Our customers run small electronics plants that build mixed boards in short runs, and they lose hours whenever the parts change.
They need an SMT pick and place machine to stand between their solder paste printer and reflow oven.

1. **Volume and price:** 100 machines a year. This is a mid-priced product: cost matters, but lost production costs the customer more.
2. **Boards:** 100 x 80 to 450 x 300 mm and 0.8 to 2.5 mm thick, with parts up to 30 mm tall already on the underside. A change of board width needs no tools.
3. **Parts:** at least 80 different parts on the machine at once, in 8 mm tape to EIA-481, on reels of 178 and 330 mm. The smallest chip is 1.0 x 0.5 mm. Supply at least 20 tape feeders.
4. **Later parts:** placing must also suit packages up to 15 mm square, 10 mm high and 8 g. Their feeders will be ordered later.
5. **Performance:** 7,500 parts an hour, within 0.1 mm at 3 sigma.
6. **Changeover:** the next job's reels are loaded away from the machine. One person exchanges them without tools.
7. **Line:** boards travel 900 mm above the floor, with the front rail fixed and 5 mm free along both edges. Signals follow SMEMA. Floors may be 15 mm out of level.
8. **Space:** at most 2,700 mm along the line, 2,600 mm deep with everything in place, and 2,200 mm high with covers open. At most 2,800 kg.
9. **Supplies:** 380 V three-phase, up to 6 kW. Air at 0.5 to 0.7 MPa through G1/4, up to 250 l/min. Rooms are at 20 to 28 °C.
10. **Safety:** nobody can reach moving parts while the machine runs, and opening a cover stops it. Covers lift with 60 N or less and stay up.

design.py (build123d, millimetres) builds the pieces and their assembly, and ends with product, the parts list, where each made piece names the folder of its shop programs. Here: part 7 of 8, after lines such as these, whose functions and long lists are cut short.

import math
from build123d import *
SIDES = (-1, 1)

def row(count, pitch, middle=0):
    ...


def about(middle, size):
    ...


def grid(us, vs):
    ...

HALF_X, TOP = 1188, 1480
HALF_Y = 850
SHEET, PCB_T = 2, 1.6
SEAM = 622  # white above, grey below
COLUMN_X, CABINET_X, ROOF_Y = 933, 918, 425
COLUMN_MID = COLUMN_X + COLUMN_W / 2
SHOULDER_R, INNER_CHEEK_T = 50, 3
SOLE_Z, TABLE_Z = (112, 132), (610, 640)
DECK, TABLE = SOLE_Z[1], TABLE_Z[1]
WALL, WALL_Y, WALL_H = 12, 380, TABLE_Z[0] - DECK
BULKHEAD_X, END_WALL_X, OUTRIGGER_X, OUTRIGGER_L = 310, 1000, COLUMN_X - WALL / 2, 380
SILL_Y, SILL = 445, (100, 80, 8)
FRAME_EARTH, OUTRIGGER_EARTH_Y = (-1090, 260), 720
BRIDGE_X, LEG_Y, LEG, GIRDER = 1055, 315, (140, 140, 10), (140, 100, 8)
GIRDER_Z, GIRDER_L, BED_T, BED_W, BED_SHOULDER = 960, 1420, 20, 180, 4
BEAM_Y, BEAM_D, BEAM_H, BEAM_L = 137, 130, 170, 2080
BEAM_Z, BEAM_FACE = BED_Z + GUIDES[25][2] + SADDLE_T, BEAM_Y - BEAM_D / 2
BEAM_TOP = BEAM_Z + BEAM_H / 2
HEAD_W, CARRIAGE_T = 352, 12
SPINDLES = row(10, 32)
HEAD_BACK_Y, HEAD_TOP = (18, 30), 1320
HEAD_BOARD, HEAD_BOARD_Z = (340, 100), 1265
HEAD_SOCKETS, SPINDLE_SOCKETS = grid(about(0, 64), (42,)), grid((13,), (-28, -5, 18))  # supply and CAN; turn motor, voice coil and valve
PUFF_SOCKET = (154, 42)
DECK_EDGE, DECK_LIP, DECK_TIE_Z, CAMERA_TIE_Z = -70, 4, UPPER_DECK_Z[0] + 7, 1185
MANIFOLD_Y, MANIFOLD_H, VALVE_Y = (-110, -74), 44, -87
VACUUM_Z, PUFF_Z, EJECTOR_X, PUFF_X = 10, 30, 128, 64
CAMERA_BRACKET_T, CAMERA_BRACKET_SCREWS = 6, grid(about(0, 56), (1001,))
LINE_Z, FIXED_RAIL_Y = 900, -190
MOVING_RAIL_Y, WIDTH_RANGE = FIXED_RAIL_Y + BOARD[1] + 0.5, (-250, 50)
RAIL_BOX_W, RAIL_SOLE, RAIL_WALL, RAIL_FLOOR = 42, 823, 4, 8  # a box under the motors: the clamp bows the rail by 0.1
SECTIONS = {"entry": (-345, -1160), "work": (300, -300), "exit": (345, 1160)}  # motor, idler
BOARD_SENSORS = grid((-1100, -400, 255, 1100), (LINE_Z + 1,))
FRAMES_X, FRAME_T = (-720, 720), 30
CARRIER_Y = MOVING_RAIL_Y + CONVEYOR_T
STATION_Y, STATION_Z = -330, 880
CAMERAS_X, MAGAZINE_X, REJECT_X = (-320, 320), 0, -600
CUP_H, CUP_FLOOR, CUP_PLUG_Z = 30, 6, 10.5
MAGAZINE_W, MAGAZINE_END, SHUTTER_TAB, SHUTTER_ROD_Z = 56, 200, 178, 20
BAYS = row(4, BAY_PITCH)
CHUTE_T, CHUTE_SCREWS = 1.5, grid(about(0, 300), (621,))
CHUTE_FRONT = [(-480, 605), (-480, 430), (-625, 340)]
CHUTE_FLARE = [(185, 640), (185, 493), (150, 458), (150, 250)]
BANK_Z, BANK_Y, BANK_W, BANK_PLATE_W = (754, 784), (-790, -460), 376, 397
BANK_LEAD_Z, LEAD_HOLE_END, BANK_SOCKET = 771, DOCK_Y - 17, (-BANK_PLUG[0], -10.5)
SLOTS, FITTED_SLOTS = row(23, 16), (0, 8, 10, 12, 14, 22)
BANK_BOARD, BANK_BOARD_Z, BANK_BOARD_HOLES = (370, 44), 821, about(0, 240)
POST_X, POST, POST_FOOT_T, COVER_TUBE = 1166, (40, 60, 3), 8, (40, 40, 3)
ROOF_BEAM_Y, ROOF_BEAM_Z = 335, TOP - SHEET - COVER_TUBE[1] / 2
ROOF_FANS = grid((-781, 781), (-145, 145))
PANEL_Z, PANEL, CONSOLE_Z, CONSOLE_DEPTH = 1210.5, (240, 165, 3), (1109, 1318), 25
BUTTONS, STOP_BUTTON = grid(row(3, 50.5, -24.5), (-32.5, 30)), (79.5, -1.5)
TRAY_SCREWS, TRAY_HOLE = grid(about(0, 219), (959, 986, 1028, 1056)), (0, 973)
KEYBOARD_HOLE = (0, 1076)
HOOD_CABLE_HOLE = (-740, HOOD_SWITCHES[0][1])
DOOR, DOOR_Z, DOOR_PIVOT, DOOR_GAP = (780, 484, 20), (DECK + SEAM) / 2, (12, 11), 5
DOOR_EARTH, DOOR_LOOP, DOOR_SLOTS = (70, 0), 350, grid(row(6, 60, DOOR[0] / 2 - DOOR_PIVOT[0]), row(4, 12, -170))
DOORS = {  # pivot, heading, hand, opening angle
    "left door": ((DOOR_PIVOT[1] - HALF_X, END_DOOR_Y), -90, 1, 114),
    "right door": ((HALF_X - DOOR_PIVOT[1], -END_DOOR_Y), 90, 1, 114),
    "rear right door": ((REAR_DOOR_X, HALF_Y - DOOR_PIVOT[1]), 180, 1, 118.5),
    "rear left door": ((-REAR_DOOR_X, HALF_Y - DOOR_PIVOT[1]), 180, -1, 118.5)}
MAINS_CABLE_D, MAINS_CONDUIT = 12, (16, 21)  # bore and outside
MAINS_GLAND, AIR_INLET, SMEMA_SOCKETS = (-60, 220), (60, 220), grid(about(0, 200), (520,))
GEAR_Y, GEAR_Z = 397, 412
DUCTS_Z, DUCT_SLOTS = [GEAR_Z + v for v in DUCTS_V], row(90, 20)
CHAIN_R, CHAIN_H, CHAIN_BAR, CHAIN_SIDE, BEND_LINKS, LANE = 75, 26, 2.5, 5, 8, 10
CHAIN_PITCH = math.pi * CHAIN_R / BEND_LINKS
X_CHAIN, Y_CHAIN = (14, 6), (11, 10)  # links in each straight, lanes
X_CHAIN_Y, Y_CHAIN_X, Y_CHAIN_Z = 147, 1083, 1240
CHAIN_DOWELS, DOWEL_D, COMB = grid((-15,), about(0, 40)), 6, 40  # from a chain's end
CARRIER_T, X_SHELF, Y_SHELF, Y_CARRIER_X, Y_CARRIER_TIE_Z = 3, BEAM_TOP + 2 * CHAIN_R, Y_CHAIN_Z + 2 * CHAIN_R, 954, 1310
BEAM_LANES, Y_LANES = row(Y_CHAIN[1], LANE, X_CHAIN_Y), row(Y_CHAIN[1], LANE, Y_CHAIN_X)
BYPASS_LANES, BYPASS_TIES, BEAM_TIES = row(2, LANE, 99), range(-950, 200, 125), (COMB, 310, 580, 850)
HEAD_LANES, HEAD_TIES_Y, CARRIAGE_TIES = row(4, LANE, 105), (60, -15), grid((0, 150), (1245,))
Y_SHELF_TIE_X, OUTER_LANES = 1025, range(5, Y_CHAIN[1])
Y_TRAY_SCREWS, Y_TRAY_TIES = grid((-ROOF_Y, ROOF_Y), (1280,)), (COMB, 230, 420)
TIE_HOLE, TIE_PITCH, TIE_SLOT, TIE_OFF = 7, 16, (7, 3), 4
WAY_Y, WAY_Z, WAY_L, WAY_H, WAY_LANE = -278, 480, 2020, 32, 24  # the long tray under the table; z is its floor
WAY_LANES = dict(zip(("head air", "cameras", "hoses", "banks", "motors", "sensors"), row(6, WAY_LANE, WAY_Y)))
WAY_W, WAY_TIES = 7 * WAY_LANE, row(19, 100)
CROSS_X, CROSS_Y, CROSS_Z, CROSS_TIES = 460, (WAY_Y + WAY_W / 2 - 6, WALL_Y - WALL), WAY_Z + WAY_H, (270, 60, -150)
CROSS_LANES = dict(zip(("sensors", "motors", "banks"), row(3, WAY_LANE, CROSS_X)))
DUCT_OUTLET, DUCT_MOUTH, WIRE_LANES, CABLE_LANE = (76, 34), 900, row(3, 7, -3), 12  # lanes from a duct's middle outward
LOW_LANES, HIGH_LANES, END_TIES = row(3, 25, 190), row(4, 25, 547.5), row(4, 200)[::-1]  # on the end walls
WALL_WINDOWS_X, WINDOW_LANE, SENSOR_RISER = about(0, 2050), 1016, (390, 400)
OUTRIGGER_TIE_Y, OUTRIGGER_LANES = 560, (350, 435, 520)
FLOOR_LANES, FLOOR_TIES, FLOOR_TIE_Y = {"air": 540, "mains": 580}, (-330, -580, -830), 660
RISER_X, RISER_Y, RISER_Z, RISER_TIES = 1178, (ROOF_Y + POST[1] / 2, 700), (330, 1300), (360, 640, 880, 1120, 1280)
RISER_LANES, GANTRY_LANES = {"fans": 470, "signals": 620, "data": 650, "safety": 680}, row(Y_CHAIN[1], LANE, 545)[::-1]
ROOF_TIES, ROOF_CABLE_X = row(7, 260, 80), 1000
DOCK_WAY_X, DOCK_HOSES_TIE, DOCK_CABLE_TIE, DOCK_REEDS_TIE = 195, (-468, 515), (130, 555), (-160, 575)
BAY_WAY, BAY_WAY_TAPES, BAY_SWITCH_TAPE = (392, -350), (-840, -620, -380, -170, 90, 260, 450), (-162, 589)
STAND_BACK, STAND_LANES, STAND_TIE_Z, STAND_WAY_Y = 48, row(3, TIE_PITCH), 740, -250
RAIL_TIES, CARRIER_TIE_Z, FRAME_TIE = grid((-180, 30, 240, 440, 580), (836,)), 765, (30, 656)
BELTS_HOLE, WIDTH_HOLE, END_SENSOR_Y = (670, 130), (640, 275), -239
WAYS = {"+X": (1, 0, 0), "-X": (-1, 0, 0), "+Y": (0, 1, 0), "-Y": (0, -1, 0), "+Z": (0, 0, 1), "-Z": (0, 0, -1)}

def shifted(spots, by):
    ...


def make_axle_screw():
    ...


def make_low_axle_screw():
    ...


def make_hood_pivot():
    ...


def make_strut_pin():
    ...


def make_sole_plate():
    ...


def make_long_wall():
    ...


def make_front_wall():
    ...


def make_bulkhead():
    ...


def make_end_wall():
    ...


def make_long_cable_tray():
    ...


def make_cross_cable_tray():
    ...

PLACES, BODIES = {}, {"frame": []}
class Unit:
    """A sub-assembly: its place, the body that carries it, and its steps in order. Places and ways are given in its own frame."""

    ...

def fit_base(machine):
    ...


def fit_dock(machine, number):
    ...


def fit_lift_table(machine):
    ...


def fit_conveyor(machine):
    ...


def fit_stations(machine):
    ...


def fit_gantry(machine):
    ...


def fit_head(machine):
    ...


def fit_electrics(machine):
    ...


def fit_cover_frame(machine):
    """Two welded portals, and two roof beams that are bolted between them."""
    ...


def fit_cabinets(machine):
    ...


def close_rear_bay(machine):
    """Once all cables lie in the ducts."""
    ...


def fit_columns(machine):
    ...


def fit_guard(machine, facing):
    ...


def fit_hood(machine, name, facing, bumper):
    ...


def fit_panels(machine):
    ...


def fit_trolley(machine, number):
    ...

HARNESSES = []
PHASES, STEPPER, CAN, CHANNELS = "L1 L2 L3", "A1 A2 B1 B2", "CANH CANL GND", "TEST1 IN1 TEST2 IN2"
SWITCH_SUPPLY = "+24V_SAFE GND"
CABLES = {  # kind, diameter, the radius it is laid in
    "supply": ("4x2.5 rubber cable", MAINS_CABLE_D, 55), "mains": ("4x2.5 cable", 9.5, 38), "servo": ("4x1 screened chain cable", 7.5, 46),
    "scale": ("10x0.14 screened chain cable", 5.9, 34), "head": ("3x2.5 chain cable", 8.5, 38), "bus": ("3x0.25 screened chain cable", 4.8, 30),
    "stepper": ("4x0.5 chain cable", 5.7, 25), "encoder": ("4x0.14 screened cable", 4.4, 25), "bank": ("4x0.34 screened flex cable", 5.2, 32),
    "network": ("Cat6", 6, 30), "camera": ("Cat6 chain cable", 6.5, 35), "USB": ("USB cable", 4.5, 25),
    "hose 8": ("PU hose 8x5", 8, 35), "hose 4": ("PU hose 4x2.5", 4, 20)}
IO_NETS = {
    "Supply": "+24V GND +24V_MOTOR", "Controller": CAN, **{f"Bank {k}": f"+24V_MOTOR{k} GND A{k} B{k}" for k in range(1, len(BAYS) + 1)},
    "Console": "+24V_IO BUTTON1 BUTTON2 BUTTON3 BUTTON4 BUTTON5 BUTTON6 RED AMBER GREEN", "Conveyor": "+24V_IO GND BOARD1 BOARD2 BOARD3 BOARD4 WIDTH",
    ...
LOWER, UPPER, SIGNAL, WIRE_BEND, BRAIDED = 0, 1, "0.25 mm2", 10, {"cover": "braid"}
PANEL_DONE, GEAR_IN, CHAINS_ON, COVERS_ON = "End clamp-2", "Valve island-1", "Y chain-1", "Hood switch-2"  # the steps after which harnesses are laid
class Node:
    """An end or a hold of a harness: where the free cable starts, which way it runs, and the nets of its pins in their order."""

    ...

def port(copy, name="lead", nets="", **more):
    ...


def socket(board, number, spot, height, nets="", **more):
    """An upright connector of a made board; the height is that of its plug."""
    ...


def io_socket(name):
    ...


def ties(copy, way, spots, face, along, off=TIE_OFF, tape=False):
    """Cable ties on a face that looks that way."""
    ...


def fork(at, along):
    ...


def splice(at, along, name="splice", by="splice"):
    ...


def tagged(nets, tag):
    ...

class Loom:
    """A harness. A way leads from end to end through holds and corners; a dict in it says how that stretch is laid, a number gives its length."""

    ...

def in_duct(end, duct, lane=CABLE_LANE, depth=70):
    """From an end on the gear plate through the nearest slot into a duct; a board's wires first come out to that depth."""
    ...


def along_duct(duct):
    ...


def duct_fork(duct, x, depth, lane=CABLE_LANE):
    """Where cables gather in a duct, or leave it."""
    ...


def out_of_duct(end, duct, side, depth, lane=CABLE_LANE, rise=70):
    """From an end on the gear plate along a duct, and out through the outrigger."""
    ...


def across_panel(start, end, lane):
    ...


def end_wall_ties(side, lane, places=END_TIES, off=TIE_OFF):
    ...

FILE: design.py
def window(side, facing, z):
    """In the long wall's window, at the rear or the front."""
    return side * WINDOW_LANE, facing * (WALL_Y + 10), z


def to_end_wall(end, duct, side, depth, lane, **more):
    """From the gear plate round the rear corner to a lane of the end wall."""
    way = out_of_duct(end, duct, side, depth, **more)
    return [*way, (side * WINDOW_LANE, way[-1].at.Y, way[-1].at.Z), *[(side * WINDOW_LANE, way[-1].at.Y, lane)] * (abs(way[-1].at.Z - lane) > 20), (side * WINDOW_LANE, WALL_Y - 30, lane)]


def riser_ties(facing, lane, heights=RISER_TIES, off=TIE_OFF):
    return ties(f"Riser plate-{SIDES.index(facing) + 1}", "-X", grid((facing * lane,), heights), RISER_X, "+Z", off)


def outrigger_tie(side, facing, lane, off=TIE_OFF):
    number = (3 if facing > 0 else 1) + (side * facing > 0)
    return ties(f"Outrigger-{number}", ("-X", "+X")[side > 0], [(facing * OUTRIGGER_TIE_Y, OUTRIGGER_LANES[lane])], side * (OUTRIGGER_X + WALL / 2), "+Y", off)[0]


def on_sole(x):
    return ties("Sole plate-1", "+Z", [(x, -OUTRIGGER_TIE_Y)], DECK, "+Y", tape=True)[0]


def along_tray(lane, places, off=TIE_OFF, cross=False):
    tray = "Cross cable tray-1" if cross else "Long cable tray-1"
    spots = grid((CROSS_LANES[lane],), places) if cross else grid(places, (WAY_LANES[lane],))
    return [step for node in ties(tray, "+Z", spots, CROSS_Z if cross else WAY_Z, "+Y" if cross else "+X", off) for step in ({"in": tray, "dressed": True}, node)][1:]


def level(node, z):
    """Above or below an end or hold."""
    return node.at.X, node.at.Y, z


def wire_panel():
    """On the bench, before the gear plate goes in."""
    def terminals(name):
        return port("Terminal row-1", name, "PE" if name in ("bond", "frame") else "")

    def link(name, nets, mm2, amps, start, end):
        Loom(name, PANEL_DONE).wires(nets, f"{mm2} mm2" + " 600 V" * nets.startswith("L1"), amps, *across_panel(start, end, WIRE_LANES[len(HARNESSES) % 3]))

    fuses, relay, controller = "Fuse row-1", "Safety relay-1", "Motion controller-1"
    switched, fused, filtered, halfway, enabled = (tagged(PHASES, k) for k in range(1, 6))
    link("Breaker feed", switched, 2.5, 8, terminals("main breaker"), port("Main breaker-1", "line"))
    link("Filter feed", fused, 2.5, 8, port("Main breaker-1", "load"), port("Mains filter-1", "line"))
    link("Filter output", filtered + " PE", 2.5, 8, port("Mains filter-1", "load"), terminals("filter"))
    link("Contactor feed", filtered, 2.5, 7, terminals("contactor 1"), port("Contactor-1", "poles"))
    link("Contactor link", halfway, 2.5, 7, port("Contactor-1", "link"), port("Contactor-2", "link"))
    link("Contactor output", enabled, 2.5, 7, port("Contactor-2", "poles"), terminals("contactor 2"))
    link("Motor supply feed", enabled + " PE", 2.5, 1.7, terminals("motor supply"), port("Motor supply-1", "in"))
    link("Control breaker feed", tagged("L1 L2", 3), 2.5, 1.5, terminals("control breaker"), port("Control breaker-1", "line"))
    link("Control supply feed", tagged("L1 L2", 6), 1, 1.5, port("Control breaker-1", "load"), port("Control supply-1", "in"))
    link("Control supply earth", "PE", 2.5, 0, port("Terminal row-1", "supply earth", enabled), port("Control supply-1", "earth"))
    link("Earthing of 0 V", "PE", 2.5, 0, terminals("bond"), port(fuses, "bond"))
    link("Control 24 V", "+24V GND", 4, 10, port("Control supply-1", "out"), port(fuses, "control feed"))
    link("Motor 24 V", "+24V_MOTOR GND", 10, 19, port("Motor supply-1", "out"), port(fuses, "motor feed"))
    link("Relay supply", "+24V GND", 0.75, 2, port(fuses, "safety relay"), port(relay, "supply"))
    link("Controller supply", "+24V GND", 0.75, 0.7, port(fuses, "controller"), port(controller, "supply"))
    link("Input board supply", "+24V GND +24V_MOTOR", 1.5, 8, port(fuses, "input board"), io_socket("Supply"))
    link("Rack supply", "+24V_MOTOR GND +24V", 1.5, 6, port(fuses, "stepper rack"), port("Stepper rack-1", "supply"))
    link("Safety state", "SAFE RESET", 0.5, 0.02, port(relay, "controller"), port(controller, "safety"))
    for k in (1, 2):
        link(f"Contactor coil {k}", tagged("COIL GND MIRROR1 MIRROR2", k), 0.75, 0.3, port(relay, f"contactor {k}"), port(f"Contactor-{k}", "coil"))
    drives = [f"Servo drive-{k}" for k in (1, 2, 3)]
    for k, (source, servo) in enumerate(zip([port(relay, "drives"), *(port(servo, "logic out") for servo in drives)], drives), 1):
        link(f"Drive feed {k}", enabled + " PE", 2.5, 2, terminals(f"drive {k}"), port(servo, "mains"))
        link(f"Drive logic {k}", "+24V GND STO1 STO2 STOP", 0.75, 1.2, source, port(servo, "logic in"))
    for k, (source, target) in enumerate(zip([controller, *drives], [*drives, "Stepper rack-1"]), 1):
        Loom(f"Field bus {k}", PANEL_DONE).cable("network", *across_panel(port(source, "bus out"), port(target, "bus in"), CABLE_LANE))
    Loom("Input board bus", PANEL_DONE).cable("bus", *across_panel(port(controller, "input board"), io_socket("Controller"), CABLE_LANE), nets=CAN, amps=0.05)


def wire_mains():
    """Gland, isolator, terminals; and the earths of frame, cabinet and doors."""
    (x, z), y, off = MAINS_GLAND, FLOOR_LANES["mains"], MAINS_CONDUIT[1] / 2 + 1
    outside = Node((x, HALF_Y + 60, z), WAYS["-Y"], {"by": "open", "at": (x, HALF_Y + 60, z), "out": WAYS["-Y"]}, "works supply")
    gland = Node((x, HALF_Y + 10, z), WAYS["+Y"], {"by": "Mains gland-1", "at": (x, HALF_Y + 10, z), "along": WAYS["+Y"]})
    low, high = LOW_LANES[0], HIGH_LANES[-1]
    loom = Loom("Mains supply", COVERS_ON)
    live = [fork((x, HALF_Y - 35, z), "+Y"), (x, y, z - 20), *ties("Rear floor-1", "+Z", grid(FLOOR_TIES, (y,)), DECK + SHEET, "+X", off), (-OUTRIGGER_X + 20, y, low), (-WINDOW_LANE - 4, y, low),
            *end_wall_ties(-1, low, off=off), (-WINDOW_LANE - 4, -425, low), (-OUTRIGGER_X - 15, -505, OUTRIGGER_LANES[1]), outrigger_tie(-1, -1, 1, off)]
    loom.lay(live, CABLES["supply"][2], cover=f"conduit {MAINS_CONDUIT[0]}")  # ahead of the isolator it is always live
    loom.cable("supply", outside, gland, *live, port("Isolator body-1", "line"), nets=PHASES + " PE", amps=8)
    loom, nets = Loom("Isolator output", COVERS_ON), tagged(PHASES, 1) + " PE"
    stripped = splice((15 - DUCT_MOUTH, GEAR_Y + 50, DUCTS_Z[UPPER] + 8), "+X", "end of the jacket", "strip")
    loom.cable("mains", port("Isolator body-1", "load"), outrigger_tie(-1, -1, 2, 6), (-WINDOW_LANE - 6, -410, high - 5), *end_wall_ties(-1, high, off=6)[::-1],
               (-WINDOW_LANE - 16, stripped.at.Y, high - 5), stripped, nets=nets, amps=8)
    loom.wires(nets, "2.5 mm2", 8, stripped, *in_duct(port("Terminal row-1", "isolator"), UPPER, 8)[::-1])
    start, end = port("Isolator body-1", "earth"), port("Earth stud-1", "ring")
    Loom("Cabinet earth", "Fan-1").wires("PE", "2.5 mm2", 0, start, level(start, end.at.Z - 25), level(end, end.at.Z - 25), end)
    Loom("Frame earth", GEAR_IN).wires("PE", "2.5 mm2", 0, *in_duct(port("Terminal row-1", "frame"), LOWER), along_duct(LOWER), (-OUTRIGGER_X - 15, GEAR_Y + 18, FRAME_EARTH[1]),
                                       *ties("Long wall-1", "+Y", [(-OUTRIGGER_X - 55, FRAME_EARTH[1])], WALL_Y, "+X", 3, tape=True), port("Earth bolt-1", "ring"))
    end, lane = port("Earth bolt-6", "ring"), DUCTS_Z[UPPER] + CABLE_LANE
    Loom("Cover frame earth", CHAINS_ON).wires("PE", "2.5 mm2", 0, *in_duct(port("Terminal row-1", "spare", tagged(PHASES, 3)), UPPER), along_duct(UPPER), (OUTRIGGER_X + 15, GEAR_Y + 18, lane),
                                               *ties("Long wall-1", "+Y", [(OUTRIGGER_X + 55, lane)], WALL_Y, "+X", 3, tape=True), level(end, end.at.Z - 30), end)
    for k, name in enumerate(DOORS, 2):
        start, end = port(f"Earth bolt-{k}", "ring"), port(f"Earth stud-{k}", "ring")
        Loom(f"Earth of the {name}", COVERS_ON).wires("PE", "2.5 mm2 flex", 0, start, DOOR_LOOP, (*tuple((start.at + end.at) / 2)[:2], DOOR_Z - 160), end, dressed=False)


def wire_bays(relay):
    """Both channels run through the four bay switches in turn, so the gantry stands while any trolley is out. Their supply branches at a splice."""
    def under_table(spots, along):
        return ties("Table plate-1", "-Z", spots, TABLE_Z[0], along, 4, tape=True)

    (x, y), outlet = BAY_WAY, duct_fork(UPPER, CROSS_X - 90, 30, 0)
    loom, across = Loom("Bay safety", GEAR_IN, "braid"), under_table(grid((x,), row(4, -190, 10)), "+Y")
    parting = splice((x, y, across[0].at.Z), "+X")
    lanes = [bay - DOCK_WAY_X for bay in BAYS]
    along = under_table(grid(BAY_WAY_TAPES, (y,)), "+X")
    spine = sorted([parting, *along], key=lambda node: node.at.X)

    def branch(number):
        """From the last tape of the spine through the front wall to a switch."""
        at, switch = lanes[number - 1], port(f"Bay switch-{number}", "contacts")
        root = min(along, key=lambda node: abs(node.at.X - at))
        held, = ties(f"Chute front-{number}", "-Y", shifted([BAY_SWITCH_TAPE], (BAYS[number - 1], 0)), CHUTE_FRONT[0][0], "+X", 3, tape=True)
        return [root, (at, y, root.at.Z), (at, y, held.at.Z), (at, held.at.Y - 5, held.at.Z), held, (held.at.X + 20, held.at.Y - 20, held.at.Z), switch]

    def between(start, end):
        a, b = spine.index(start), spine.index(end)
        return spine[a + 1:b] if a < b else spine[b + 1:a][::-1]

    home = [*in_duct(relay, UPPER, 0), along_duct(UPPER), outlet, (x + 40, outlet.at.Y, outlet.at.Z), (x + 40, WALL_Y - 25, outlet.at.Z + 8), *across, parting][::-1]
    ends = [home, *(branch(number) for number in range(1, len(BAYS) + 1)), home]
    for k, (start, end) in enumerate(zip(ends, ends[1:])):
        loom.wires(tagged("BAYS1 BAYS2", k), "0.34 mm2", 0.02, *start[::-1], *between(start[0], end[0]), *end)
    loom.wires(SWITCH_SUPPLY, "0.34 mm2", 0.12, *home[::-1])
    for end in ends[1:-1]:
        loom.wires(SWITCH_SUPPLY, "0.34 mm2", 0.03, parting, *between(parting, end[0]), *end)


def wire_safety():
    """Two channels from the relay through each stop button, hood switch and door switch; the switches are electronic, and get 24 V from it."""
    def circuit(loom, name, *way):
        loom.wires(tagged(CHANNELS if "stop" in name else f"{CHANNELS} {SWITCH_SUPPLY}", name), "0.34 mm2", 0.03, *way)

    def relay(name):
        return port("Safety relay-1", name)

    def up_the_column(loom, name, number, facing, trunk):
        *riser, upper = riser_ties(facing, RISER_LANES["safety"], RISER_TIES[facing > 0:-1])
        button, switch, (y, z) = port(f"Stop shroud-{number}", "contacts"), port(f"Hood switch-{number}"), HOOD_CABLE_HOLE
        behind = (button.at.X, button.at.Y - facing * 25, button.at.Z)
        circuit(loom, f"{name} stop", *trunk(f"{name} stop"), *riser, upper, level(upper, button.at.Z), (upper.at.X, *behind[1:]), behind, button)
        circuit(loom, f"{name} hood", *trunk(f"{name} hood"), *riser, level(riser[-1], GIRDER_Z - 30), (COLUMN_X + 22, -facing * y, GIRDER_Z - 30),
                *ties(("Inner cheek-1", "Left inner cheek-2")[number - 1], "+X", [(-facing * y, z - 60)], COLUMN_X + INNER_CHEEK_T, "+Z", 3, tape=True), (COLUMN_X + 15, -facing * y, z), (switch.at.X, -facing * y, z), switch)

    front, rear, low = Loom("Front safety", COVERS_ON, "braid"), Loom("Rear safety", COVERS_ON, "braid"), LOW_LANES[0]
    wall, lane = end_wall_ties(1, low), RISER_LANES["safety"]
    up_the_column(front, "front", 1, -1, lambda name: [*to_end_wall(relay(name), LOWER, 1, 40, low), *wall, window(1, -1, low), on_sole(WINDOW_LANE + 60), (RISER_X - TIE_OFF, -lane, low + 60)])
    corner = outrigger_tie(1, 1, 2)
    up_the_column(rear, "rear", 2, 1, lambda name: [*out_of_duct(relay(name), UPPER, 1, 90, 0), (corner.at.X + 8, GEAR_Y + 90, DUCTS_Z[UPPER]), corner,
                                                    (RISER_X - TIE_OFF, lane, corner.at.Z + 40)])
    switch = port("Door switch-2")
    circuit(front, "right door", *to_end_wall(relay("right door"), LOWER, 1, 40, low), wall[0], (wall[0].at.X, 275, low), (END_WALL_X + 60, 275, switch.at.Z), switch)
    wall, switch = end_wall_ties(-1, LOW_LANES[1]), port("Door switch-1")
    circuit(Loom("Left door safety", COVERS_ON, "braid"), "left door", *to_end_wall(relay("left door"), LOWER, -1, 60, LOW_LANES[1]), *wall,
            (wall[-1].at.X, -325, LOW_LANES[1]), (-END_WALL_X - 40, -325, LOW_LANES[1]), switch)
    for k, name in ((3, "rear right door"), (4, "rear left door")):
        start, switch = relay(name), port(f"Door switch-{k}")
        x, over_sill = min(DUCT_SLOTS, key=lambda slot: abs(slot - switch.at.X)), DECK + SILL[1] + 15
        circuit(Loom(f"{name.capitalize()} safety", COVERS_ON, "braid"), name, *in_duct(start, LOWER), along_duct(LOWER), duct_fork(LOWER, x - 50, start.at.Y - GEAR_Y),
                (x, start.at.Y, DUCTS_Z[LOWER]), (x, start.at.Y, over_sill),
                (x, SILL_Y + 65, over_sill), (x, SILL_Y + 65, DECK + SHEET + 4), *ties("Rear floor-1", "+Z", [(switch.at.X, FLOOR_TIE_Y)], DECK + SHEET, "+Y", 4), switch)
    wire_bays(relay("bays"))
    valve = port("Air unit-1", "dump valve")
    Loom("Dump valve", GEAR_IN, "braid").wires("DUMP GND", "0.5 mm2", 0.2, *to_end_wall(relay("dump valve"), UPPER, -1, 80, HIGH_LANES[0]),
                                               *end_wall_ties(-1, HIGH_LANES[0], END_TIES[:1]), level(valve, HIGH_LANES[0]), valve)


def wire_controls():
    """Buttons, lamp, fans, air signals and line sockets, from the input board."""
    loom, lane = Loom("Console and right cabinet", COVERS_ON, "braid"), LOW_LANES[1]
    parting = fork((WINDOW_LANE, -WALL_Y - 30, lane), "+Y")
    console, cabinet = ([*to_end_wall(io_socket(name), LOWER, 1, 29, lane, rise=45), *end_wall_ties(1, lane), (WINDOW_LANE, 30 - WALL_Y, lane), parting] for name in ("Console", "Right cabinet"))
    *riser, top = riser_ties(-1, RISER_LANES["signals"])
    common, lamp = splice(level(top, PANEL_Z - 50), "+Z"), port("Lamp base-1", "terminals")
    console += [on_sole(WINDOW_LANE + 100), level(top, lane), *riser, common]
    to_lamp = [top, level(top, TOP - 38), level(lamp, TOP - 38), lamp]
    loom.wires("+24V_IO", SIGNAL, 0.2, *console)
    loom.wires("+24V_IO", SIGNAL, 0.15, common, *to_lamp)
    loom.wires("RED AMBER GREEN", SIGNAL, 0.05, *console, *to_lamp)
    behind = [level(top, PANEL_Z), (COLUMN_MID + 50, top.at.Y - 60, PANEL_Z), (COLUMN_MID + 50, 50 - HALF_Y, PANEL_Z)]
    for k in range(len(BUTTONS), 0, -1):
        button = port(f"Push button-{k + 1}", "contact")
        behind += [fork((button.at.X + 12, 50 - HALF_Y, PANEL_Z), "+X")] * (k % 2 == 0)
        branch = [*behind, (button.at.X, 50 - HALF_Y, PANEL_Z), (button.at.X, 50 - HALF_Y, button.at.Z), button]
        loom.wires("+24V_IO", SIGNAL, 0.01, common, *branch)
        loom.wires(f"BUTTON{k}", SIGNAL, 0.01, *console, *branch)
    held = outrigger_tie(1, -1, 0)
    common = splice((held.at.X, held.at.Y - 60, held.at.Z), "+Y", "fan splice")
    cabinet += [held, common]
    loom.wires("+24V_FAN GND", SIGNAL, 0.26, *cabinet)
    for fan in ("Service fan-1", "Fan-2"):
        loom.wires("+24V_FAN GND", SIGNAL, 0.13, common, port(fan))
    button = port("Push button-1", "contact")
    loom.wires("+24V_FAN", SIGNAL, 0.01, common, (button.at.X, button.at.Y + 30, button.at.Z), button)
    loom.wires("SERVICE", SIGNAL, 0.01, *cabinet, button)

    loom, riser = Loom("Roof fans", "@roof", "braid"), riser_ties(1, RISER_LANES["fans"])
    beam = ties("Roof beam-1", "-Y", grid(ROOF_TIES[::-1], (ROOF_BEAM_Z,)), ROOF_BEAM_Y - COVER_TUBE[0] / 2, "+X")
    common = splice((ROOF_CABLE_X - 60, beam[0].at.Y, ROOF_BEAM_Z), "+X")
    under, = ties("Roof beam-1", "-Z", [(ROOF_CABLE_X, ROOF_BEAM_Y)], ROOF_BEAM_Z - COVER_TUBE[1] / 2, "+Y", tape=True)
    round_beam = [(ROOF_CABLE_X, ROOF_Y - 15, ROOF_BEAM_Z), under, (ROOF_CABLE_X, common.at.Y - 10, under.at.Z), (ROOF_CABLE_X, common.at.Y - 10, ROOF_BEAM_Z)]
    loom.wires("+24V_FAN GND", SIGNAL, 0.5, *out_of_duct(io_socket("Roof fans"), LOWER, 1, 49, rise=60), (POST_X - 60, GEAR_Y + 49, DUCTS_Z[LOWER]), level(riser[0], DUCTS_Z[LOWER]), *riser,
               level(riser[0], TOP - 5), *ties("Rear console wrap-1", "-Z", [(ROOF_CABLE_X + 40, riser[0].at.Y)], TOP - SHEET, "+X", 3, tape=True),
               (ROOF_CABLE_X, riser[0].at.Y, ROOF_BEAM_Z), *round_beam, common)
    for k in range(len(ROOF_FANS)):
        fan = port(f"Fan-{k + 3}")
        x = fan.at.X + 16
        taped = ties("Roof-1", "-Z", [(x, y) for y in (250, 160, 10, -130) if y > fan.at.Y], TOP - SHEET, "+Y", 3, tape=True)
        loom.wires("+24V_FAN GND", SIGNAL, 0.13, common, *(tie for tie in beam if tie.at.X > x), (x, common.at.Y, ROOF_BEAM_Z), *taped,
                   (x, fan.at.Y, fan.at.Z - 14), level(fan, fan.at.Z - 14), fan)

    loom, lane = Loom("Air signals and left fan", COVERS_ON, "braid"), LOW_LANES[2]
    wall = end_wall_ties(-1, lane)
    for name, held, end in (("Air unit", wall[:1], port("Air unit-1", "switch")), ("Valves", wall[:2], port("Valve island-1"))):
        loom.wires(IO_NETS[name], SIGNAL, 0.25, *to_end_wall(io_socket(name), LOWER, -1, 40, lane, rise=45), *held, level(end, lane), end)
    loom.wires(IO_NETS["Left fan"], SIGNAL, 0.13, *to_end_wall(io_socket("Left fan"), LOWER, -1, 40, lane, rise=52), *wall, window(-1, -1, lane), (-OUTRIGGER_X - 20, -420, lane),
               outrigger_tie(-1, -1, 0), port("Fan-1"))

    for k, name in enumerate(("Upstream", "Downstream"), 1):
        *way, (x, y, _) = in_duct(io_socket(name), UPPER, depth=70 + 10 * k)
        end = port(f"Line socket-{k}")
        taped = ties("Rear deck-1", "-Z", grid((end.at.X,), (530, 740)), SEAM, "+Y", 3, tape=True)
        loom = Loom(f"{name} line", "Rear deck-1", "braid")
        loom.wires(IO_NETS[name], SIGNAL, 0.02, *way, (x, y, SEAM - 10 * k), *taped, (end.at.X, 780, SEAM - 3), (end.at.X, 780, end.at.Z), end)
        if name == "Upstream":
            (*way, (x, y, _)), fan = in_duct(port("Fuse row-1", "bay fan"), UPPER), port("Bay fan-1")
            loom.wires("+24V GND", "0.5 mm2", 0.3, *way, (x, y, SEAM - 25), (end.at.X, y + 50, SEAM - 3), *taped, (fan.at.X, fan.at.Y - 25, fan.at.Z), fan)


def wire_computer():
    def computer(name):
        return port("Computer-1", name)

    end, lane = computer("supply"), LOW_LANES[2]
    Loom("Computer supply", GEAR_IN, "braid").wires("+24V GND", "1 mm2", 4, *to_end_wall(port("Fuse row-1", "computer"), LOWER, 1, 18, lane), *end_wall_ties(1, lane, END_TIES[:1]),
                                                    level(end, lane), end)
    end, lane = computer("controller"), HIGH_LANES[2]
    Loom("Controller network", GEAR_IN).cable("network", *to_end_wall(port("Motion controller-1", "computer"), UPPER, 1, 28, lane), BRAIDED, *end_wall_ties(1, lane, END_TIES[:1]), level(end, lane), end)
    loom, lane, y = Loom("Part cameras", GEAR_IN), HIGH_LANES[1], WAY_LANES["cameras"]
    for k, places in enumerate(((900, 600, 400, 100, -200), (900, 600, 400)), 1):
        start, camera = computer(f"camera {k}"), port(f"Part camera-{k}", "data")
        loom.cable("network", start, level(start, lane + 8 * k - 8), *end_wall_ties(1, lane, END_TIES[2:3], 8), (END_WALL_X + 35, y, WAY_Z + 25), *along_tray("cameras", places),
                   (camera.at.X + 6 * SIDES[k - 1], y, WAY_Z + 14), camera, amps=0.1)

    loom, lane, monitor = Loom("Keyboard and front monitor", COVERS_ON), HIGH_LANES[3], port("Monitor-1", "data")
    riser = riser_ties(-1, RISER_LANES["data"], RISER_TIES[1:], 5)
    trunk = [*end_wall_ties(1, lane, END_TIES[2:], 5), (WINDOW_LANE + 8, -420, lane - 5), level(riser[0], lane - 5), *riser[:2]]
    for start, amps, way in ((computer("keyboard"), 0.1, [(COLUMN_MID, 70 - HALF_Y, KEYBOARD_HOLE[1]), port("Keyboard-1")]),
                             (computer("front monitor"), 1, [*riser[2:], level(riser[0], monitor.at.Z), (monitor.at.X, 70 - HALF_Y, monitor.at.Z), monitor])):
        loom.cable("USB", start, level(start, lane), *trunk, *way, amps=amps)
    loom, lane, riser = Loom("Mouse and USB socket", COVERS_ON), HIGH_LANES[2], riser_ties(-1, GANTRY_LANES[0], RISER_TIES[1:3])
    trunk = [*end_wall_ties(1, lane, END_TIES[2:3], 5), window(1, -1, lane), outrigger_tie(1, -1, 2, 5)]
    for start, amps, way in ((computer("mouse"), 0.1, [(COLUMN_X + 15, -640, lane - 35), (RISER_X - 15, riser[0].at.Y, lane - 15), *riser, (COLUMN_MID, 60 - HALF_Y, TRAY_HOLE[1]),
                                                       (COLUMN_MID, -HALF_Y, TRAY_HOLE[1] - 4), port("Mouse-1")]),
                             (computer("socket"), 0.5, [port("USB socket-1", "data")])):
        loom.cable("USB", start, level(start, lane), *trunk, *way, amps=amps)
    start, monitor, riser = computer("rear monitor"), port("Monitor-2", "data"), riser_ties(1, RISER_LANES["data"], RISER_TIES[1:])
    Loom("Rear monitor", COVERS_ON).cable("USB", start, level(start, lane), *end_wall_ties(1, lane, END_TIES[:1]), (WINDOW_LANE, WALL_Y - 30, lane), (WINDOW_LANE, RISER_LANES["data"], lane),
                                          level(riser[0], lane), *riser, level(riser[0], monitor.at.Z), (monitor.at.X, HALF_Y - 70, monitor.at.Z), monitor, amps=1)


def stand_tie(x, lane):
    return ties("Station stand-1", "+Y", [(x + STAND_LANES[lane], STAND_TIE_Z)], STATION_Y + STAND_BACK, "+Z")[0]


def wire_conveyor():
    """Motors from the stepper rack; sensors, the cylinders' reed switches and camera lights from the input board."""
    loom, outlet = Loom("Conveyor motors", GEAR_IN), duct_fork(UPPER, CROSS_X + 80, 70, 6)
    cross = along_tray("motors", CROSS_TIES[:1], 11, True) + along_tray("motors", CROSS_TIES[1:], 9, True)

    def from_rack(name):
        return [*in_duct(port("Stepper rack-1", name), UPPER, 6), along_duct(UPPER), outlet, BRAIDED, 262, (CROSS_X, outlet.at.Y, outlet.at.Z), (CROSS_X, WALL_Y - 25, DUCTS_Z[UPPER]), cross[0]]

    def up_stand(x):
        spot = (x + math.copysign(12, x), STAND_WAY_Y - 6)
        return [(*spot, WAY_Z + 15 + 30 * (x > 0)), (*spot, TABLE + 10), stand_tie(x, 2)]

    turn = (CROSS_X, WAY_LANES["motors"], cross[-1].at.Z)
    left, right = [*cross[1:], turn, *along_tray("motors", (300, 0, -200)), *up_stand(CAMERAS_X[0])], [*cross[1:], (*turn[:2], CROSS_Z + 20), *up_stand(CAMERAS_X[1])]
    frame, = ties("Conveyor frame-2", "-X", [FRAME_TIE], FRAMES_X[1] - FRAME_T / 2, "+Y", 9)
    carrier, = ties("Rail carrier-2", "-X", [(CARRIER_Y + FRAME_T / 2, CARRIER_TIE_Z)], FRAMES_X[1] - 20, "+Y", 9)
    rail = ties("Conveyor rail-2", "+Y", RAIL_TIES[::-1], MOVING_RAIL_Y + RAIL_BOX_W, "+X", 8.5, tape=True)
    x, middle, radius = carrier.at.X - 4, (frame.at.Z + carrier.at.Z) / 2, (carrier.at.Z - frame.at.Z) / 2
    rolling = [(x, frame.at.Y - 20 - 1.08 * radius * math.sin(math.radians(a)), middle - 1.08 * radius * math.cos(math.radians(a))) for a in row(4, 45, 90)]
    rear = [(CROSS_X, BELTS_HOLE[1] + 30, CROSS_Z + 55), (*BELTS_HOLE, CROSS_Z + 55), (*BELTS_HOLE, frame.at.Z + 8), frame, *rolling, carrier,
            (carrier.at.X, CARRIER_Y + 60, CARRIER_TIE_Z), (rail[0].at.X + 45, *tuple(rail[0].at)[1:]), *rail[:2]]
    under = [(x, rail[0].at.Y, RAIL_SOLE) for x in about(SECTIONS["exit"][0], -70)]
    far = [*rear, *under, *rail[2:]]
    for k, (way, drop) in enumerate(((left, 0), (right, 0), (right, 0), (rear, 30), (far, 32), (far, 42)), 1):
        motor = port(f"Belt motor case-{k}")
        loom.cable("stepper", *from_rack(f"motor {k}"), *way, *[level(motor, motor.at.Z - drop)] * (drop > 0), motor, nets=tagged(STEPPER, f"belt {k}"), amps=1.2)

    loom, outlet, x = Loom("Width motor cables", GEAR_IN), duct_fork(UPPER, CROSS_X + 60, 90), CROSS_LANES["sensors"]
    trunk = [along_duct(UPPER), outlet, BRAIDED, (x, outlet.at.Y, outlet.at.Z), (x, WALL_Y - 25, DUCTS_Z[UPPER] + 6), (x + 10, 310, TABLE_Z[0] - 30),
             *ties("Table plate-1", "-Z", [(x + 90, 300)], TABLE_Z[0], "+X", 6, tape=True), (WIDTH_HOLE[0] - 15, WIDTH_HOLE[1], TABLE_Z[0] - 35), fork((*WIDTH_HOLE, TABLE + 45), "+Z")]
    for use, name, end, nets, amps in (("stepper", "motor 7", "lead", tagged(STEPPER, "width"), 2.8), ("encoder", "encoder", "encoder", "+5V GND WIDTH_A WIDTH_B", 0.05)):
        motor = port("Width motor case-1", end)
        loom.cable(use, *in_duct(port("Stepper rack-1", name), UPPER), *trunk, (WIDTH_HOLE[0], motor.at.Y, motor.at.Z), motor, nets=nets, amps=amps)

    loom, outlet, x = Loom("Conveyor signals", GEAR_IN, "braid"), duct_fork(LOWER, CROSS_X - 80, 20, 0), CROSS_LANES["sensors"]
    wall, = ties("Long wall-1", "-Y", [SENSOR_RISER], WALL_Y - WALL, "+Z", 7)
    common, cross, y = splice(level(wall, SENSOR_RISER[1] + 60), "+Z"), along_tray("sensors", CROSS_TIES, 7, True), WAY_LANES["sensors"]

    def from_board(name, depth=42):
        return [*in_duct(io_socket(name), LOWER, 0, depth), along_duct(LOWER), outlet, (x, outlet.at.Y, DUCTS_Z[LOWER]), (x, wall.at.Y - 6, DUCTS_Z[LOWER]), wall, common]

    def to_tray(branch):
        places = sorted((at for at in WAY_TIES if min(x, branch) < at < max(x, branch)), key=lambda at: abs(at - x))
        return [*inward, *cross[1:], (x, y, cross[0].at.Z), *along_tray("sensors", places, 5)]

    inward = [level(wall, CROSS_Z + 45), (x, wall.at.Y - 40, CROSS_Z + 45), cross[0]]
    stands = [[*to_tray(at), (at + 8 * side, y, WAY_Z + 5), (at + 8 * side, STAND_WAY_Y + 14, TABLE_Z[0] - 15), (at + 8 * side, STAND_WAY_Y + 14, TABLE + 10), stand_tie(at, 0)]
              for side, at in zip(SIDES, CAMERAS_X)]
    ends = [[*to_tray(at), (at, END_SENSOR_Y, TABLE_Z[0] - 40), (at, END_SENSOR_Y, TABLE + 10), *ties(leg, "+Y", [(at, TABLE + 70)], LEG[1] / 2 - LEG_Y, "+Z", 3, tape=True)]
            for (at, _), leg in zip(BOARD_SENSORS[::3], ("Bridge leg-1", "Bridge leg-3"))]
    sensors = [port(f"Board sensor-{k + 1}") for k in range(len(BOARD_SENSORS))]
    ways = {f"BOARD{k}": [*way, (sensor.at.X, END_SENSOR_Y, sensor.at.Z), sensor] for k, (sensor, way) in enumerate(zip(sensors, (ends[0], *stands, ends[1])), 1)}
    switch, hole = port("Width switch-1"), (WIDTH_HOLE[0] + 8, WIDTH_HOLE[1] - 14)
    ways["WIDTH"] = [*inward, (x, 245, cross[0].at.Z), (x, 245, TABLE_Z[0] - 3), *ties("Table plate-1", "-Z", [(x + 100, 245)], TABLE_Z[0], "+X", 3, tape=True),
                     (*hole, TABLE_Z[0] - 12), (*hole, switch.at.Z + 20), (switch.at.X, hole[1] + 4, switch.at.Z), switch]
    loom.wires("+24V_IO GND", SIGNAL, 0.1, *from_board("Conveyor"))
    for net, way in ways.items():
        loom.wires("+24V_IO GND", SIGNAL, 0.02, common, *way)
        loom.wires(net, SIGNAL, 0.01, *from_board("Conveyor"), *way)
    for k, (name, way) in enumerate(zip(("Left light", "Right light"), stands), 1):
        at = (CAMERAS_X[k - 1], STATION_Y + 38, STATION_Z + CUP_PLUG_Z)
        light = Node(at, WAYS["+Y"], {"board": f"Light board-{k}", "ref": "J1", "out": WAYS["+Y"]}, f"Light board-{k} J1")
        loom.wires(f"+24V_IO>+24V LIGHT{k}>LIGHT", "0.14 mm2", 0.3, *from_board(name), *way, (at[0], STATION_Y + STAND_BACK + 10, at[2]), light)
    reeds = []
    for k, bay in enumerate(BAYS, 1):
        end, at, z = port(f"Dock cylinder-{k}", "switches"), bay - DOCK_WAY_X, DOCK_REEDS_TIE[1]
        taped, = ties("Table plate-1", "-Z", [(at, WAY_Y - 20)], TABLE_Z[0], "+Y", 3, tape=True)
        held, = ties(f"Chute front-{k}", "-Y", shifted([DOCK_REEDS_TIE], (bay, 0)), CHUTE_FRONT[0][0], "+X", 3)
        reeds.append([*to_tray(at), (at, y - 20, WAY_Z + 20), (at, y - 20, taped.at.Z), taped, (at, 25 - WALL_Y, z), (at, held.at.Y - 5, z), held, end])
    end = port("Lift cylinder-1", "switches", after="Lift cylinder-1")
    reeds.append([*to_tray(end.at.X), (end.at.X, STAND_WAY_Y, CROSS_Z), (end.at.X, STAND_WAY_Y, TABLE + 8),
                  *ties("Table plate-1", "+Z", [(end.at.X, -160)], TABLE, "+Y", 3, tape=True), end])
    for k, way in enumerate(reeds, 1):
        loom.wires(IO_NETS[f"Cylinder {k}"], "0.14 mm2", 0.01, *from_board(f"Cylinder {k}", 56), *way)

def wire_docks():
    """24 V and the feeder bus to each dock; behind its plug, the bank's and the feeders' own leads."""
    loom, x, y = Loom("Dock cables", GEAR_IN), CROSS_LANES["banks"], WAY_LANES["banks"]
    gathered, outlet, front, z = duct_fork(UPPER, 160, 76, 10), duct_fork(UPPER, CROSS_X - 40, 76, -10), CHUTE_FRONT[0][0], DOCK_CABLE_TIE[1]
    trunk = [along_duct(UPPER), gathered, along_duct(UPPER), outlet, BRAIDED, (x + 4, outlet.at.Y, outlet.at.Z), (x, WALL_Y - 25, DUCTS_Z[UPPER]), *along_tray("banks", CROSS_TIES, 8, True)]
    for k, (bay, places) in enumerate(zip(BAYS, ((300, 100, -100, -400), (300, 100), (), (600, 800))), 1):
        dock, tray = port(f"Dock socket-{k}"), [(x, y, CROSS_Z + 8), *along_tray("banks", places)] if places else []
        held = ties(f"Chute front-{k}", "-Y", shifted([DOCK_CABLE_TIE], (bay, 0)), front, "+X")[0]
        loop = [(held.at.X - 50, front - 8, z), (held.at.X - 50, front - 15, z + 80), level(dock, dock.at.Z - 45)]
        loom.cable("bank", *in_duct(io_socket(f"Bank {k}"), UPPER, depth=76), *trunk, *tray, (bay + DOCK_WAY_X, y - 20, z + 5), (bay + DOCK_WAY_X + 6, front - 12, z), held, *loop, dock,
                   nets=IO_NETS[f"Bank {k}"], amps=1.5)
        plug, board = port(f"Bank plug-{k}"), {"board": f"Bank board-{k}", "ref": "J1", "out": WAYS["-Z"], "fitted_in_place": True}
        end = Node((plug.at.X, BANK_Y[1] + 4.4, BANK_BOARD_Z - 20), WAYS["-Z"], board, f"Bank board-{k} J1")
        Loom(f"Bank lead {k}", f"Bank board-{k}").wires("+24V GND A B", "AWG24", 1.5, plug, level(end, BANK_LEAD_Z), end)
    for k in range(1, len(BAYS) * len(FITTED_SLOTS) + 1):
        motor, board = port(f"Feeder motor case-{k}"), {"board": f"Feeder board-{k}", "ref": "J2", "out": WAYS["+Z"]}
        start = Node(level(motor, motor.at.Z - 26), WAYS["+Z"], board, f"Feeder board-{k} J2")
        Loom(f"Feeder lead {k}", f"Feeder board-{k}").wires("U V W GND +3V3 ENC_A ENC_B ENC_Z PEEL +24V FEED BACK", "AWG30", 0.2, start, motor, dressed=False)


def pipe_air():
    (x, z), y, inlet = AIR_INLET, FLOOR_LANES["air"], port("Air unit-1", "in")
    Loom("Air supply", COVERS_ON).cable(
        "hose 8", port("Air inlet-1", "out"), (x, y, z - 20), *ties("Rear floor-1", "+Z", grid(FLOOR_TIES, (y,)), DECK + SHEET, "+X"), (-OUTRIGGER_X, y, LOW_LANES[0]),
        (inlet.at.X, y, LOW_LANES[1] + 5), (inlet.at.X, inlet.at.Y + 70, LOW_LANES[1] + 5), (inlet.at.X, inlet.at.Y + 70, inlet.at.Z), inlet)
    Loom("Island supply", GEAR_IN).cable("hose 8", port("Air unit-1", "out"), port("Valve island-1", "in"))
    loom, y, wrapped = Loom("Cylinder hoses", GEAR_IN), WAY_LANES["hoses"], {"cover": "spiral"}

    def from_valve(name, last):
        start = port("Valve island-1", name)
        places = {-900: 11, -600: 11, -300: 10, -100: 10, 100: 7, 300: 7, 600: 6, 800: 6}  # of the ties, and the bundle's height there
        tray = [step for at, off in places.items() if at <= last for step in ({"in": "Long cable tray-1", "dressed": True, **wrapped}, *along_tray("hoses", [at], off))][1:]
        return [start, (start.at.X, y, start.at.Z), fork((start.at.X, y, WAY_Z - 25), "+Z"), wrapped, (start.at.X, y, WAY_Z + 9), *tray]

    for k, (bay, last) in enumerate(zip(BAYS, (-600, -100, 300, 800)), 1):
        held = ties(f"Chute right side-{k}", "+X", [DOCK_HOSES_TIE], bay + CHUTE_FLARE[0][0] + CHUTE_T, "+Y")[0]
        for way in "AB":
            end = port(f"Dock cylinder-{k}", way)
            loom.cable("hose 4", *from_valve(f"{k}{way}", last), (bay + DOCK_WAY_X, y, held.at.Z + 15), held, (bay + DOCK_WAY_X, end.at.Y, end.at.Z), end)
    table = [(MAGAZINE_X, STAND_WAY_Y, WAY_Z + 40), fork((MAGAZINE_X, STAND_WAY_Y, TABLE - 15), "+Z")]
    for way in "AB":
        end = port("Lift cylinder-1", way, after="Lift cylinder-1")
        loom.cable("hose 4", *from_valve(f"5{way}", -100), *table, (end.at.X, STAND_WAY_Y, TABLE + 12), *ties("Table plate-1", "+Z", [(end.at.X, -160)], TABLE, "+Y", 5, tape=True), end)
    end, held = port("Shutter cylinder-1", "A"), stand_tie(MAGAZINE_X, 1)
    loom.cable("hose 4", *from_valve("6A", -100), *table, held, level(held, STATION_Z + 8),
               *ties("Nozzle magazine-1", "+Y", [(MAGAZINE_X + 120, STATION_Z + 8)], STATION_Y + MAGAZINE_W / 2, "+X", 3, tape=True), (end.at.X + 30, held.at.Y, end.at.Z - 8), (end.at.X + 30, end.at.Y, end.at.Z), end)


def wire_head():
    for k, x in enumerate(SPINDLES, 1):
        loom, spots = Loom(f"Spindle leads {k}", "Ejector-1"), shifted(SPINDLE_SOCKETS, (x, 0))
        turn, coil, valve = (socket("Head board-1", 3 * k + n, spot, 8) for n, spot in enumerate(spots))
        motor, case = port(f"Turn motor case-{k}"), port(f"Voice coil case-{k}")
        trunk = [fork((spots[0][0], -35, HEAD_BOARD_Z - 30), (0, 1, 1)), {"cover": "braid"}, *ties("Upper deck-1", "-Y", [(x, DECK_TIE_Z)], DECK_EDGE, "+Z", 3.5)]
        loom.wires(tagged(f"{STEPPER} GND +3V3 TURN_A TURN_B", k), "AWG28", 0.6, turn, 45, *trunk, level(trunk[-1], motor.at.Z), motor, dressed=False)
        loom.wires(tagged("COIL1 COIL2", k), "AWG26", 1, coil, 55, *trunk, level(trunk[-1], case.at.Z), case, dressed=False)
        loom.wires(tagged("GND +3V3 VACUUM VALVE +24V_LOGIC", k), "AWG28", 0.1, valve, 70, *trunk, port(f"Vacuum valve-{k}"), dressed=False)
        Loom(f"Vacuum hose {k}", "Ejector-1").cable("hose 4", port("Manifold-1", f"outlet {k}"), port(f"Voice coil case-{k}", "air"))
    start, end = socket("Head board-1", 3 * len(SPINDLES) + 3, PUFF_SOCKET, 8), port("Ejector-1")
    loom.wires("PUFF +24V_LOGIC", "AWG28", 0.05, start, {"dressed": True}, (start.at.X, trunk[0].at.Y + 10, start.at.Z), *trunk, level(end, end.at.Z + 70), end, dressed=False)
    start, end = port("Ejector-1", "puff"), port("Manifold-1", "puff")
    Loom("Puff hose", "Ejector-1").cable("hose 4", start, (end.at.X, start.at.Y, end.at.Z - 10), end)


def wire_gantry():
    """Ten cables side by side: along the beam, through the Y chain and down the rear right column. Six come through the X chain."""
    def off(use):
        return CABLES[use][1] / 2 + 1

    def chain(links):
        return [{"chain": True}, round(2 * (links * CHAIN_PITCH + COMB) + math.pi * CHAIN_R)]

    def on_beam(use, spots):
        return ties("Beam-1", "+Z", spots, BEAM_TOP, "-X", off(use))

    def through_x(lane, use):
        y = BEAM_LANES[lane]
        return [*ties("X chain carrier-1", "+Z", [(COMB, y)], X_SHELF, "-X", off(use)), *chain(X_CHAIN[0]), *on_beam(use, grid(BEAM_TIES, (y,)))]

    def over_head(lane, use):
        x = HEAD_LANES[lane - 2]
        return [*ties("X chain carrier-1", "+Z", grid((x,), HEAD_TIES_Y[::-1]), X_SHELF, "+Y", off(use)), (x, BEAM_LANES[lane], X_SHELF + off(use)), *through_x(lane, use)]

    def past_x(lane, use):
        return on_beam(use, grid(BYPASS_TIES, (BYPASS_LANES[lane],)) + grid(BEAM_TIES[1:], (BEAM_LANES[lane],)))

    def through_y(lane, use, lowest=1):
        x, y, gap = Y_LANES[lane], BEAM_LANES[lane], off(use)
        web, top, riser = Y_CARRIER_X - gap, Y_SHELF + gap, riser_ties(1, GANTRY_LANES[lane], RISER_TIES[lowest:-1], gap)
        return [*[(web, y, BEAM_TOP + gap)] * (lane < 8), *ties("Y chain carrier-1", "-X", [(y, Y_CARRIER_TIE_Z)], Y_CARRIER_X, "+Z", gap), (web, y, top),
                *ties("Y chain carrier-1", "+Z", [(Y_SHELF_TIE_X, y)] * (lane in OUTER_LANES), Y_SHELF, "+X", gap), (x, y, top),
                *ties("Y chain carrier-1", "+Z", [(x, COMB)], Y_SHELF, "-Y", gap), *chain(Y_CHAIN[0]), *ties("Y chain tray-1", "+Z", grid((x,), Y_TRAY_TIES), Y_CHAIN_Z, "-Y", gap),
                (x, GANTRY_LANES[lane], Y_CHAIN_Z + gap), level(riser[0], Y_CHAIN_Z - 45), *riser[::-1]]

    def to_panel(lane, use, end, depth):
        duct = int(end.at.Z > GEAR_Z)
        down, way = through_y(lane, use, duct), out_of_duct(end, duct, 1, depth)
        return [*down, BRAIDED, level(down[-1], way[-1].at.Z), (OUTRIGGER_X + 50, way[-1].at.Y, way[-1].at.Z), *way[::-1]]

    def axis(name, number, lanes, depths, motor, scale):
        servo = f"Servo drive-{number}"
        Loom(f"{name} motor", CHAINS_ON).cable("servo", *motor, *to_panel(lanes[0], "servo", port(servo, "motor"), depths[0]), nets=tagged("U V W PE", name), amps=3)
        Loom(f"{name} scale", CHAINS_ON).cable("scale", *scale, *to_panel(lanes[1], "scale", port(servo, "scale"), depths[1]), nets=tagged("+5V GND A NA B NB Z NZ LIMIT", name), amps=0.15)

    motor, scale = port("Y motor coil-1"), port("Y read head-1")
    axis("Left Y", 1, (1, 0), (90, 78), [motor, level(motor, BEAM_TOP + 14), (55 - BEAM_L / 2, BYPASS_LANES[1], BEAM_TOP + 10), *past_x(1, "servo")],
         [scale, level(scale, BEAM_TOP + 35), (40 - BEAM_L / 2, BYPASS_LANES[0], BEAM_TOP + 35), *past_x(0, "scale")])
    motor, scale, web, back = port("Y motor coil-2"), port("Y read head-2"), Y_CARRIER_X - 8, BEAM_FACE + BEAM_D + 18
    axis("Right Y", 2, (8, 9), (58, 48), [motor, level(motor, BEAM_TOP - 40), (web, back + 4, BEAM_TOP - 45), (web, BEAM_LANES[9], BEAM_TOP + 30)],
         [scale, level(scale, BEAM_TOP - 30), (BRIDGE_X + 15, back, BEAM_TOP - 15), (web, back + 8, BEAM_TOP - 8)])
    motor, scale = port("X motor coil-1"), port("X read head-1")
    held = [ties("Carriage-1", "+Y", [spot], HEAD_BACK_Y[1] + CARRIAGE_T, "+Z", gap)[0] for spot, gap in zip(CARRIAGE_TIES, (4, 6))]
    axis("X", 3, (7, 6), (68, 58), [motor, level(held[1], motor.at.Z), held[1], level(held[1], X_SHELF - 50), (held[1].at.X, BEAM_LANES[7], X_SHELF + off("servo")), *through_x(7, "servo")],
         [scale, held[0], level(held[0], X_SHELF - 72), (COMB + 50, 120, X_SHELF - 48), (COMB + 50, BEAM_LANES[6], X_SHELF + off("scale")), *through_x(6, "scale")])

    supply, bus = (socket("Head board-1", k, spot, 20) for k, spot in enumerate(HEAD_SOCKETS, 1))
    Loom("Head supply", CHAINS_ON).cable("head", supply, (supply.at.X, -60, supply.at.Z), (HEAD_LANES[0], -60, X_SHELF + off("head")), *over_head(2, "head"),
                                         *to_panel(2, "head", port("Fuse row-1", "head"), 79), nets="+24V_MOTOR GND +24V", amps=8)
    Loom("Head bus", CHAINS_ON).cable("bus", bus, (bus.at.X, -50, bus.at.Z), (HEAD_LANES[1], -75, X_SHELF + off("bus")), *over_head(3, "bus"),
                                      *to_panel(3, "bus", port("Motion controller-1", "head"), 68), nets=CAN, amps=0.05)
    held, = ties("Camera bracket-1", "-Y", [(0, CAMERA_TIE_Z)], MANIFOLD_Y[0] - CAMERA_BRACKET_T, "+Z")
    down, end, lane = through_y(4, "camera"), port("Computer-1", "mark camera"), HIGH_LANES[1]
    Loom("Mark camera", CHAINS_ON).cable("camera", port("Mark camera-1", "data"), held, (HEAD_LANES[2], -100, X_SHELF + off("camera")), *over_head(4, "camera"), *down,
                                         level(down[-1], lane), (WINDOW_LANE + 4, WALL_Y + 70, lane), *end_wall_ties(1, lane, END_TIES[:1]), level(end, lane), end, amps=0.1)
    held, = ties("Upper deck-1", "-Y", [(EJECTOR_X, DECK_TIE_Z)], DECK_EDGE, "+Z", off("hose 8"))
    start, down, end, lane, y = port("Ejector-1", "in"), through_y(5, "hose 8"), port("Valve island-1", "through"), HIGH_LANES[0], WAY_LANES["head air"]
    Loom("Head air", CHAINS_ON).cable("hose 8", start, level(start, start.at.Z + 45), level(held, DECK_TIE_Z - 42), held, (HEAD_LANES[3], held.at.Y, X_SHELF + off("hose 8")), *over_head(5, "hose 8"), *down,
                                      level(down[-1], lane), (WINDOW_LANE + 4, WALL_Y + 60, lane), *end_wall_ties(1, lane, END_TIES[:3]), (END_WALL_X + 55, y, WAY_Z + 12),
                                      *along_tray("head air", row(7, -300)), (-END_WALL_X - 45, y, WAY_Z + 20), level(end, lane + 15), end)


def assemble():
    machine = Unit("machine")
    fit_base(machine)
    for number in range(1, len(BAYS) + 1):
        fit_dock(machine, number)
    fit_lift_table(machine)
    fit_conveyor(machine)
    fit_stations(machine)
    fit_gantry(machine)
    fit_head(machine)
    fit_electrics(machine)
    for k, x in enumerate(CAMERAS_X, 1):  # once the lights are plugged in
        machine.put("Cover glass", Pos(x, STATION_Y, STATION_Z + CUP_H - 2), glue=f"Light cup-{k}")
    fit_cover_frame(machine)
    fit_cabinets(machine)
    fit_columns(machine)
    front_bumper, rear_bumper = fit_guard(machine, 1), fit_guard(machine, -1)
    close_rear_bay(machine)
    fit_hood(machine, "front hood", 1, front_bumper)
    fit_hood(machine, "rear hood", -1, rear_bumper)
    fit_panels(machine)
    for number in range(1, len(BAYS) + 1):
        fit_trolley(machine, number)
    middle = (0, (FIXED_RAIL_Y + MOVING_RAIL_Y) / 2, LINE_Z)
    machine.put("Work board", Pos(*middle), "-X", 1450, "board")
    machine.joint("board", "slide", middle, "+X", (0, 1450), loose=True)  # the belts carry it by friction
    for wire in (wire_panel, wire_mains, wire_safety, wire_controls, wire_computer, wire_conveyor, wire_docks, pipe_air, wire_head, wire_gantry):
        wire()
    return machine.steps


def copies(name, piece):
    return [Part(piece.wrapped.Moved(place.wrapped)) for place in PLACES[name]]


if __name__ == "__main__":
    order = assemble()
    assembly = Compound(children=[
        *copies("Axle screw", make_axle_screw()),  # Axle screw
        *copies("Low axle screw", make_low_axle_screw()),  # Low axle screw
        *copies("Hood pivot", make_hood_pivot()),  # Hood pivot
        *copies("Strut pin", make_strut_pin()),  # Strut pin
        *copies("Sole plate", make_sole_plate()),  # Sole plate
        *copies("Long wall", make_long_wall()),  # Long wall
        *copies("Front wall", make_front_wall()),  # Front wall
        *copies("Bulkhead", make_bulkhead()),  # Bulkhead
        *copies("End wall", make_end_wall()),  # End wall
        *copies("Long cable tray", make_long_cable_tray()),  # Long cable tray
        *copies("Cross cable tray", make_cross_cable_tray()),  # Cross cable tray
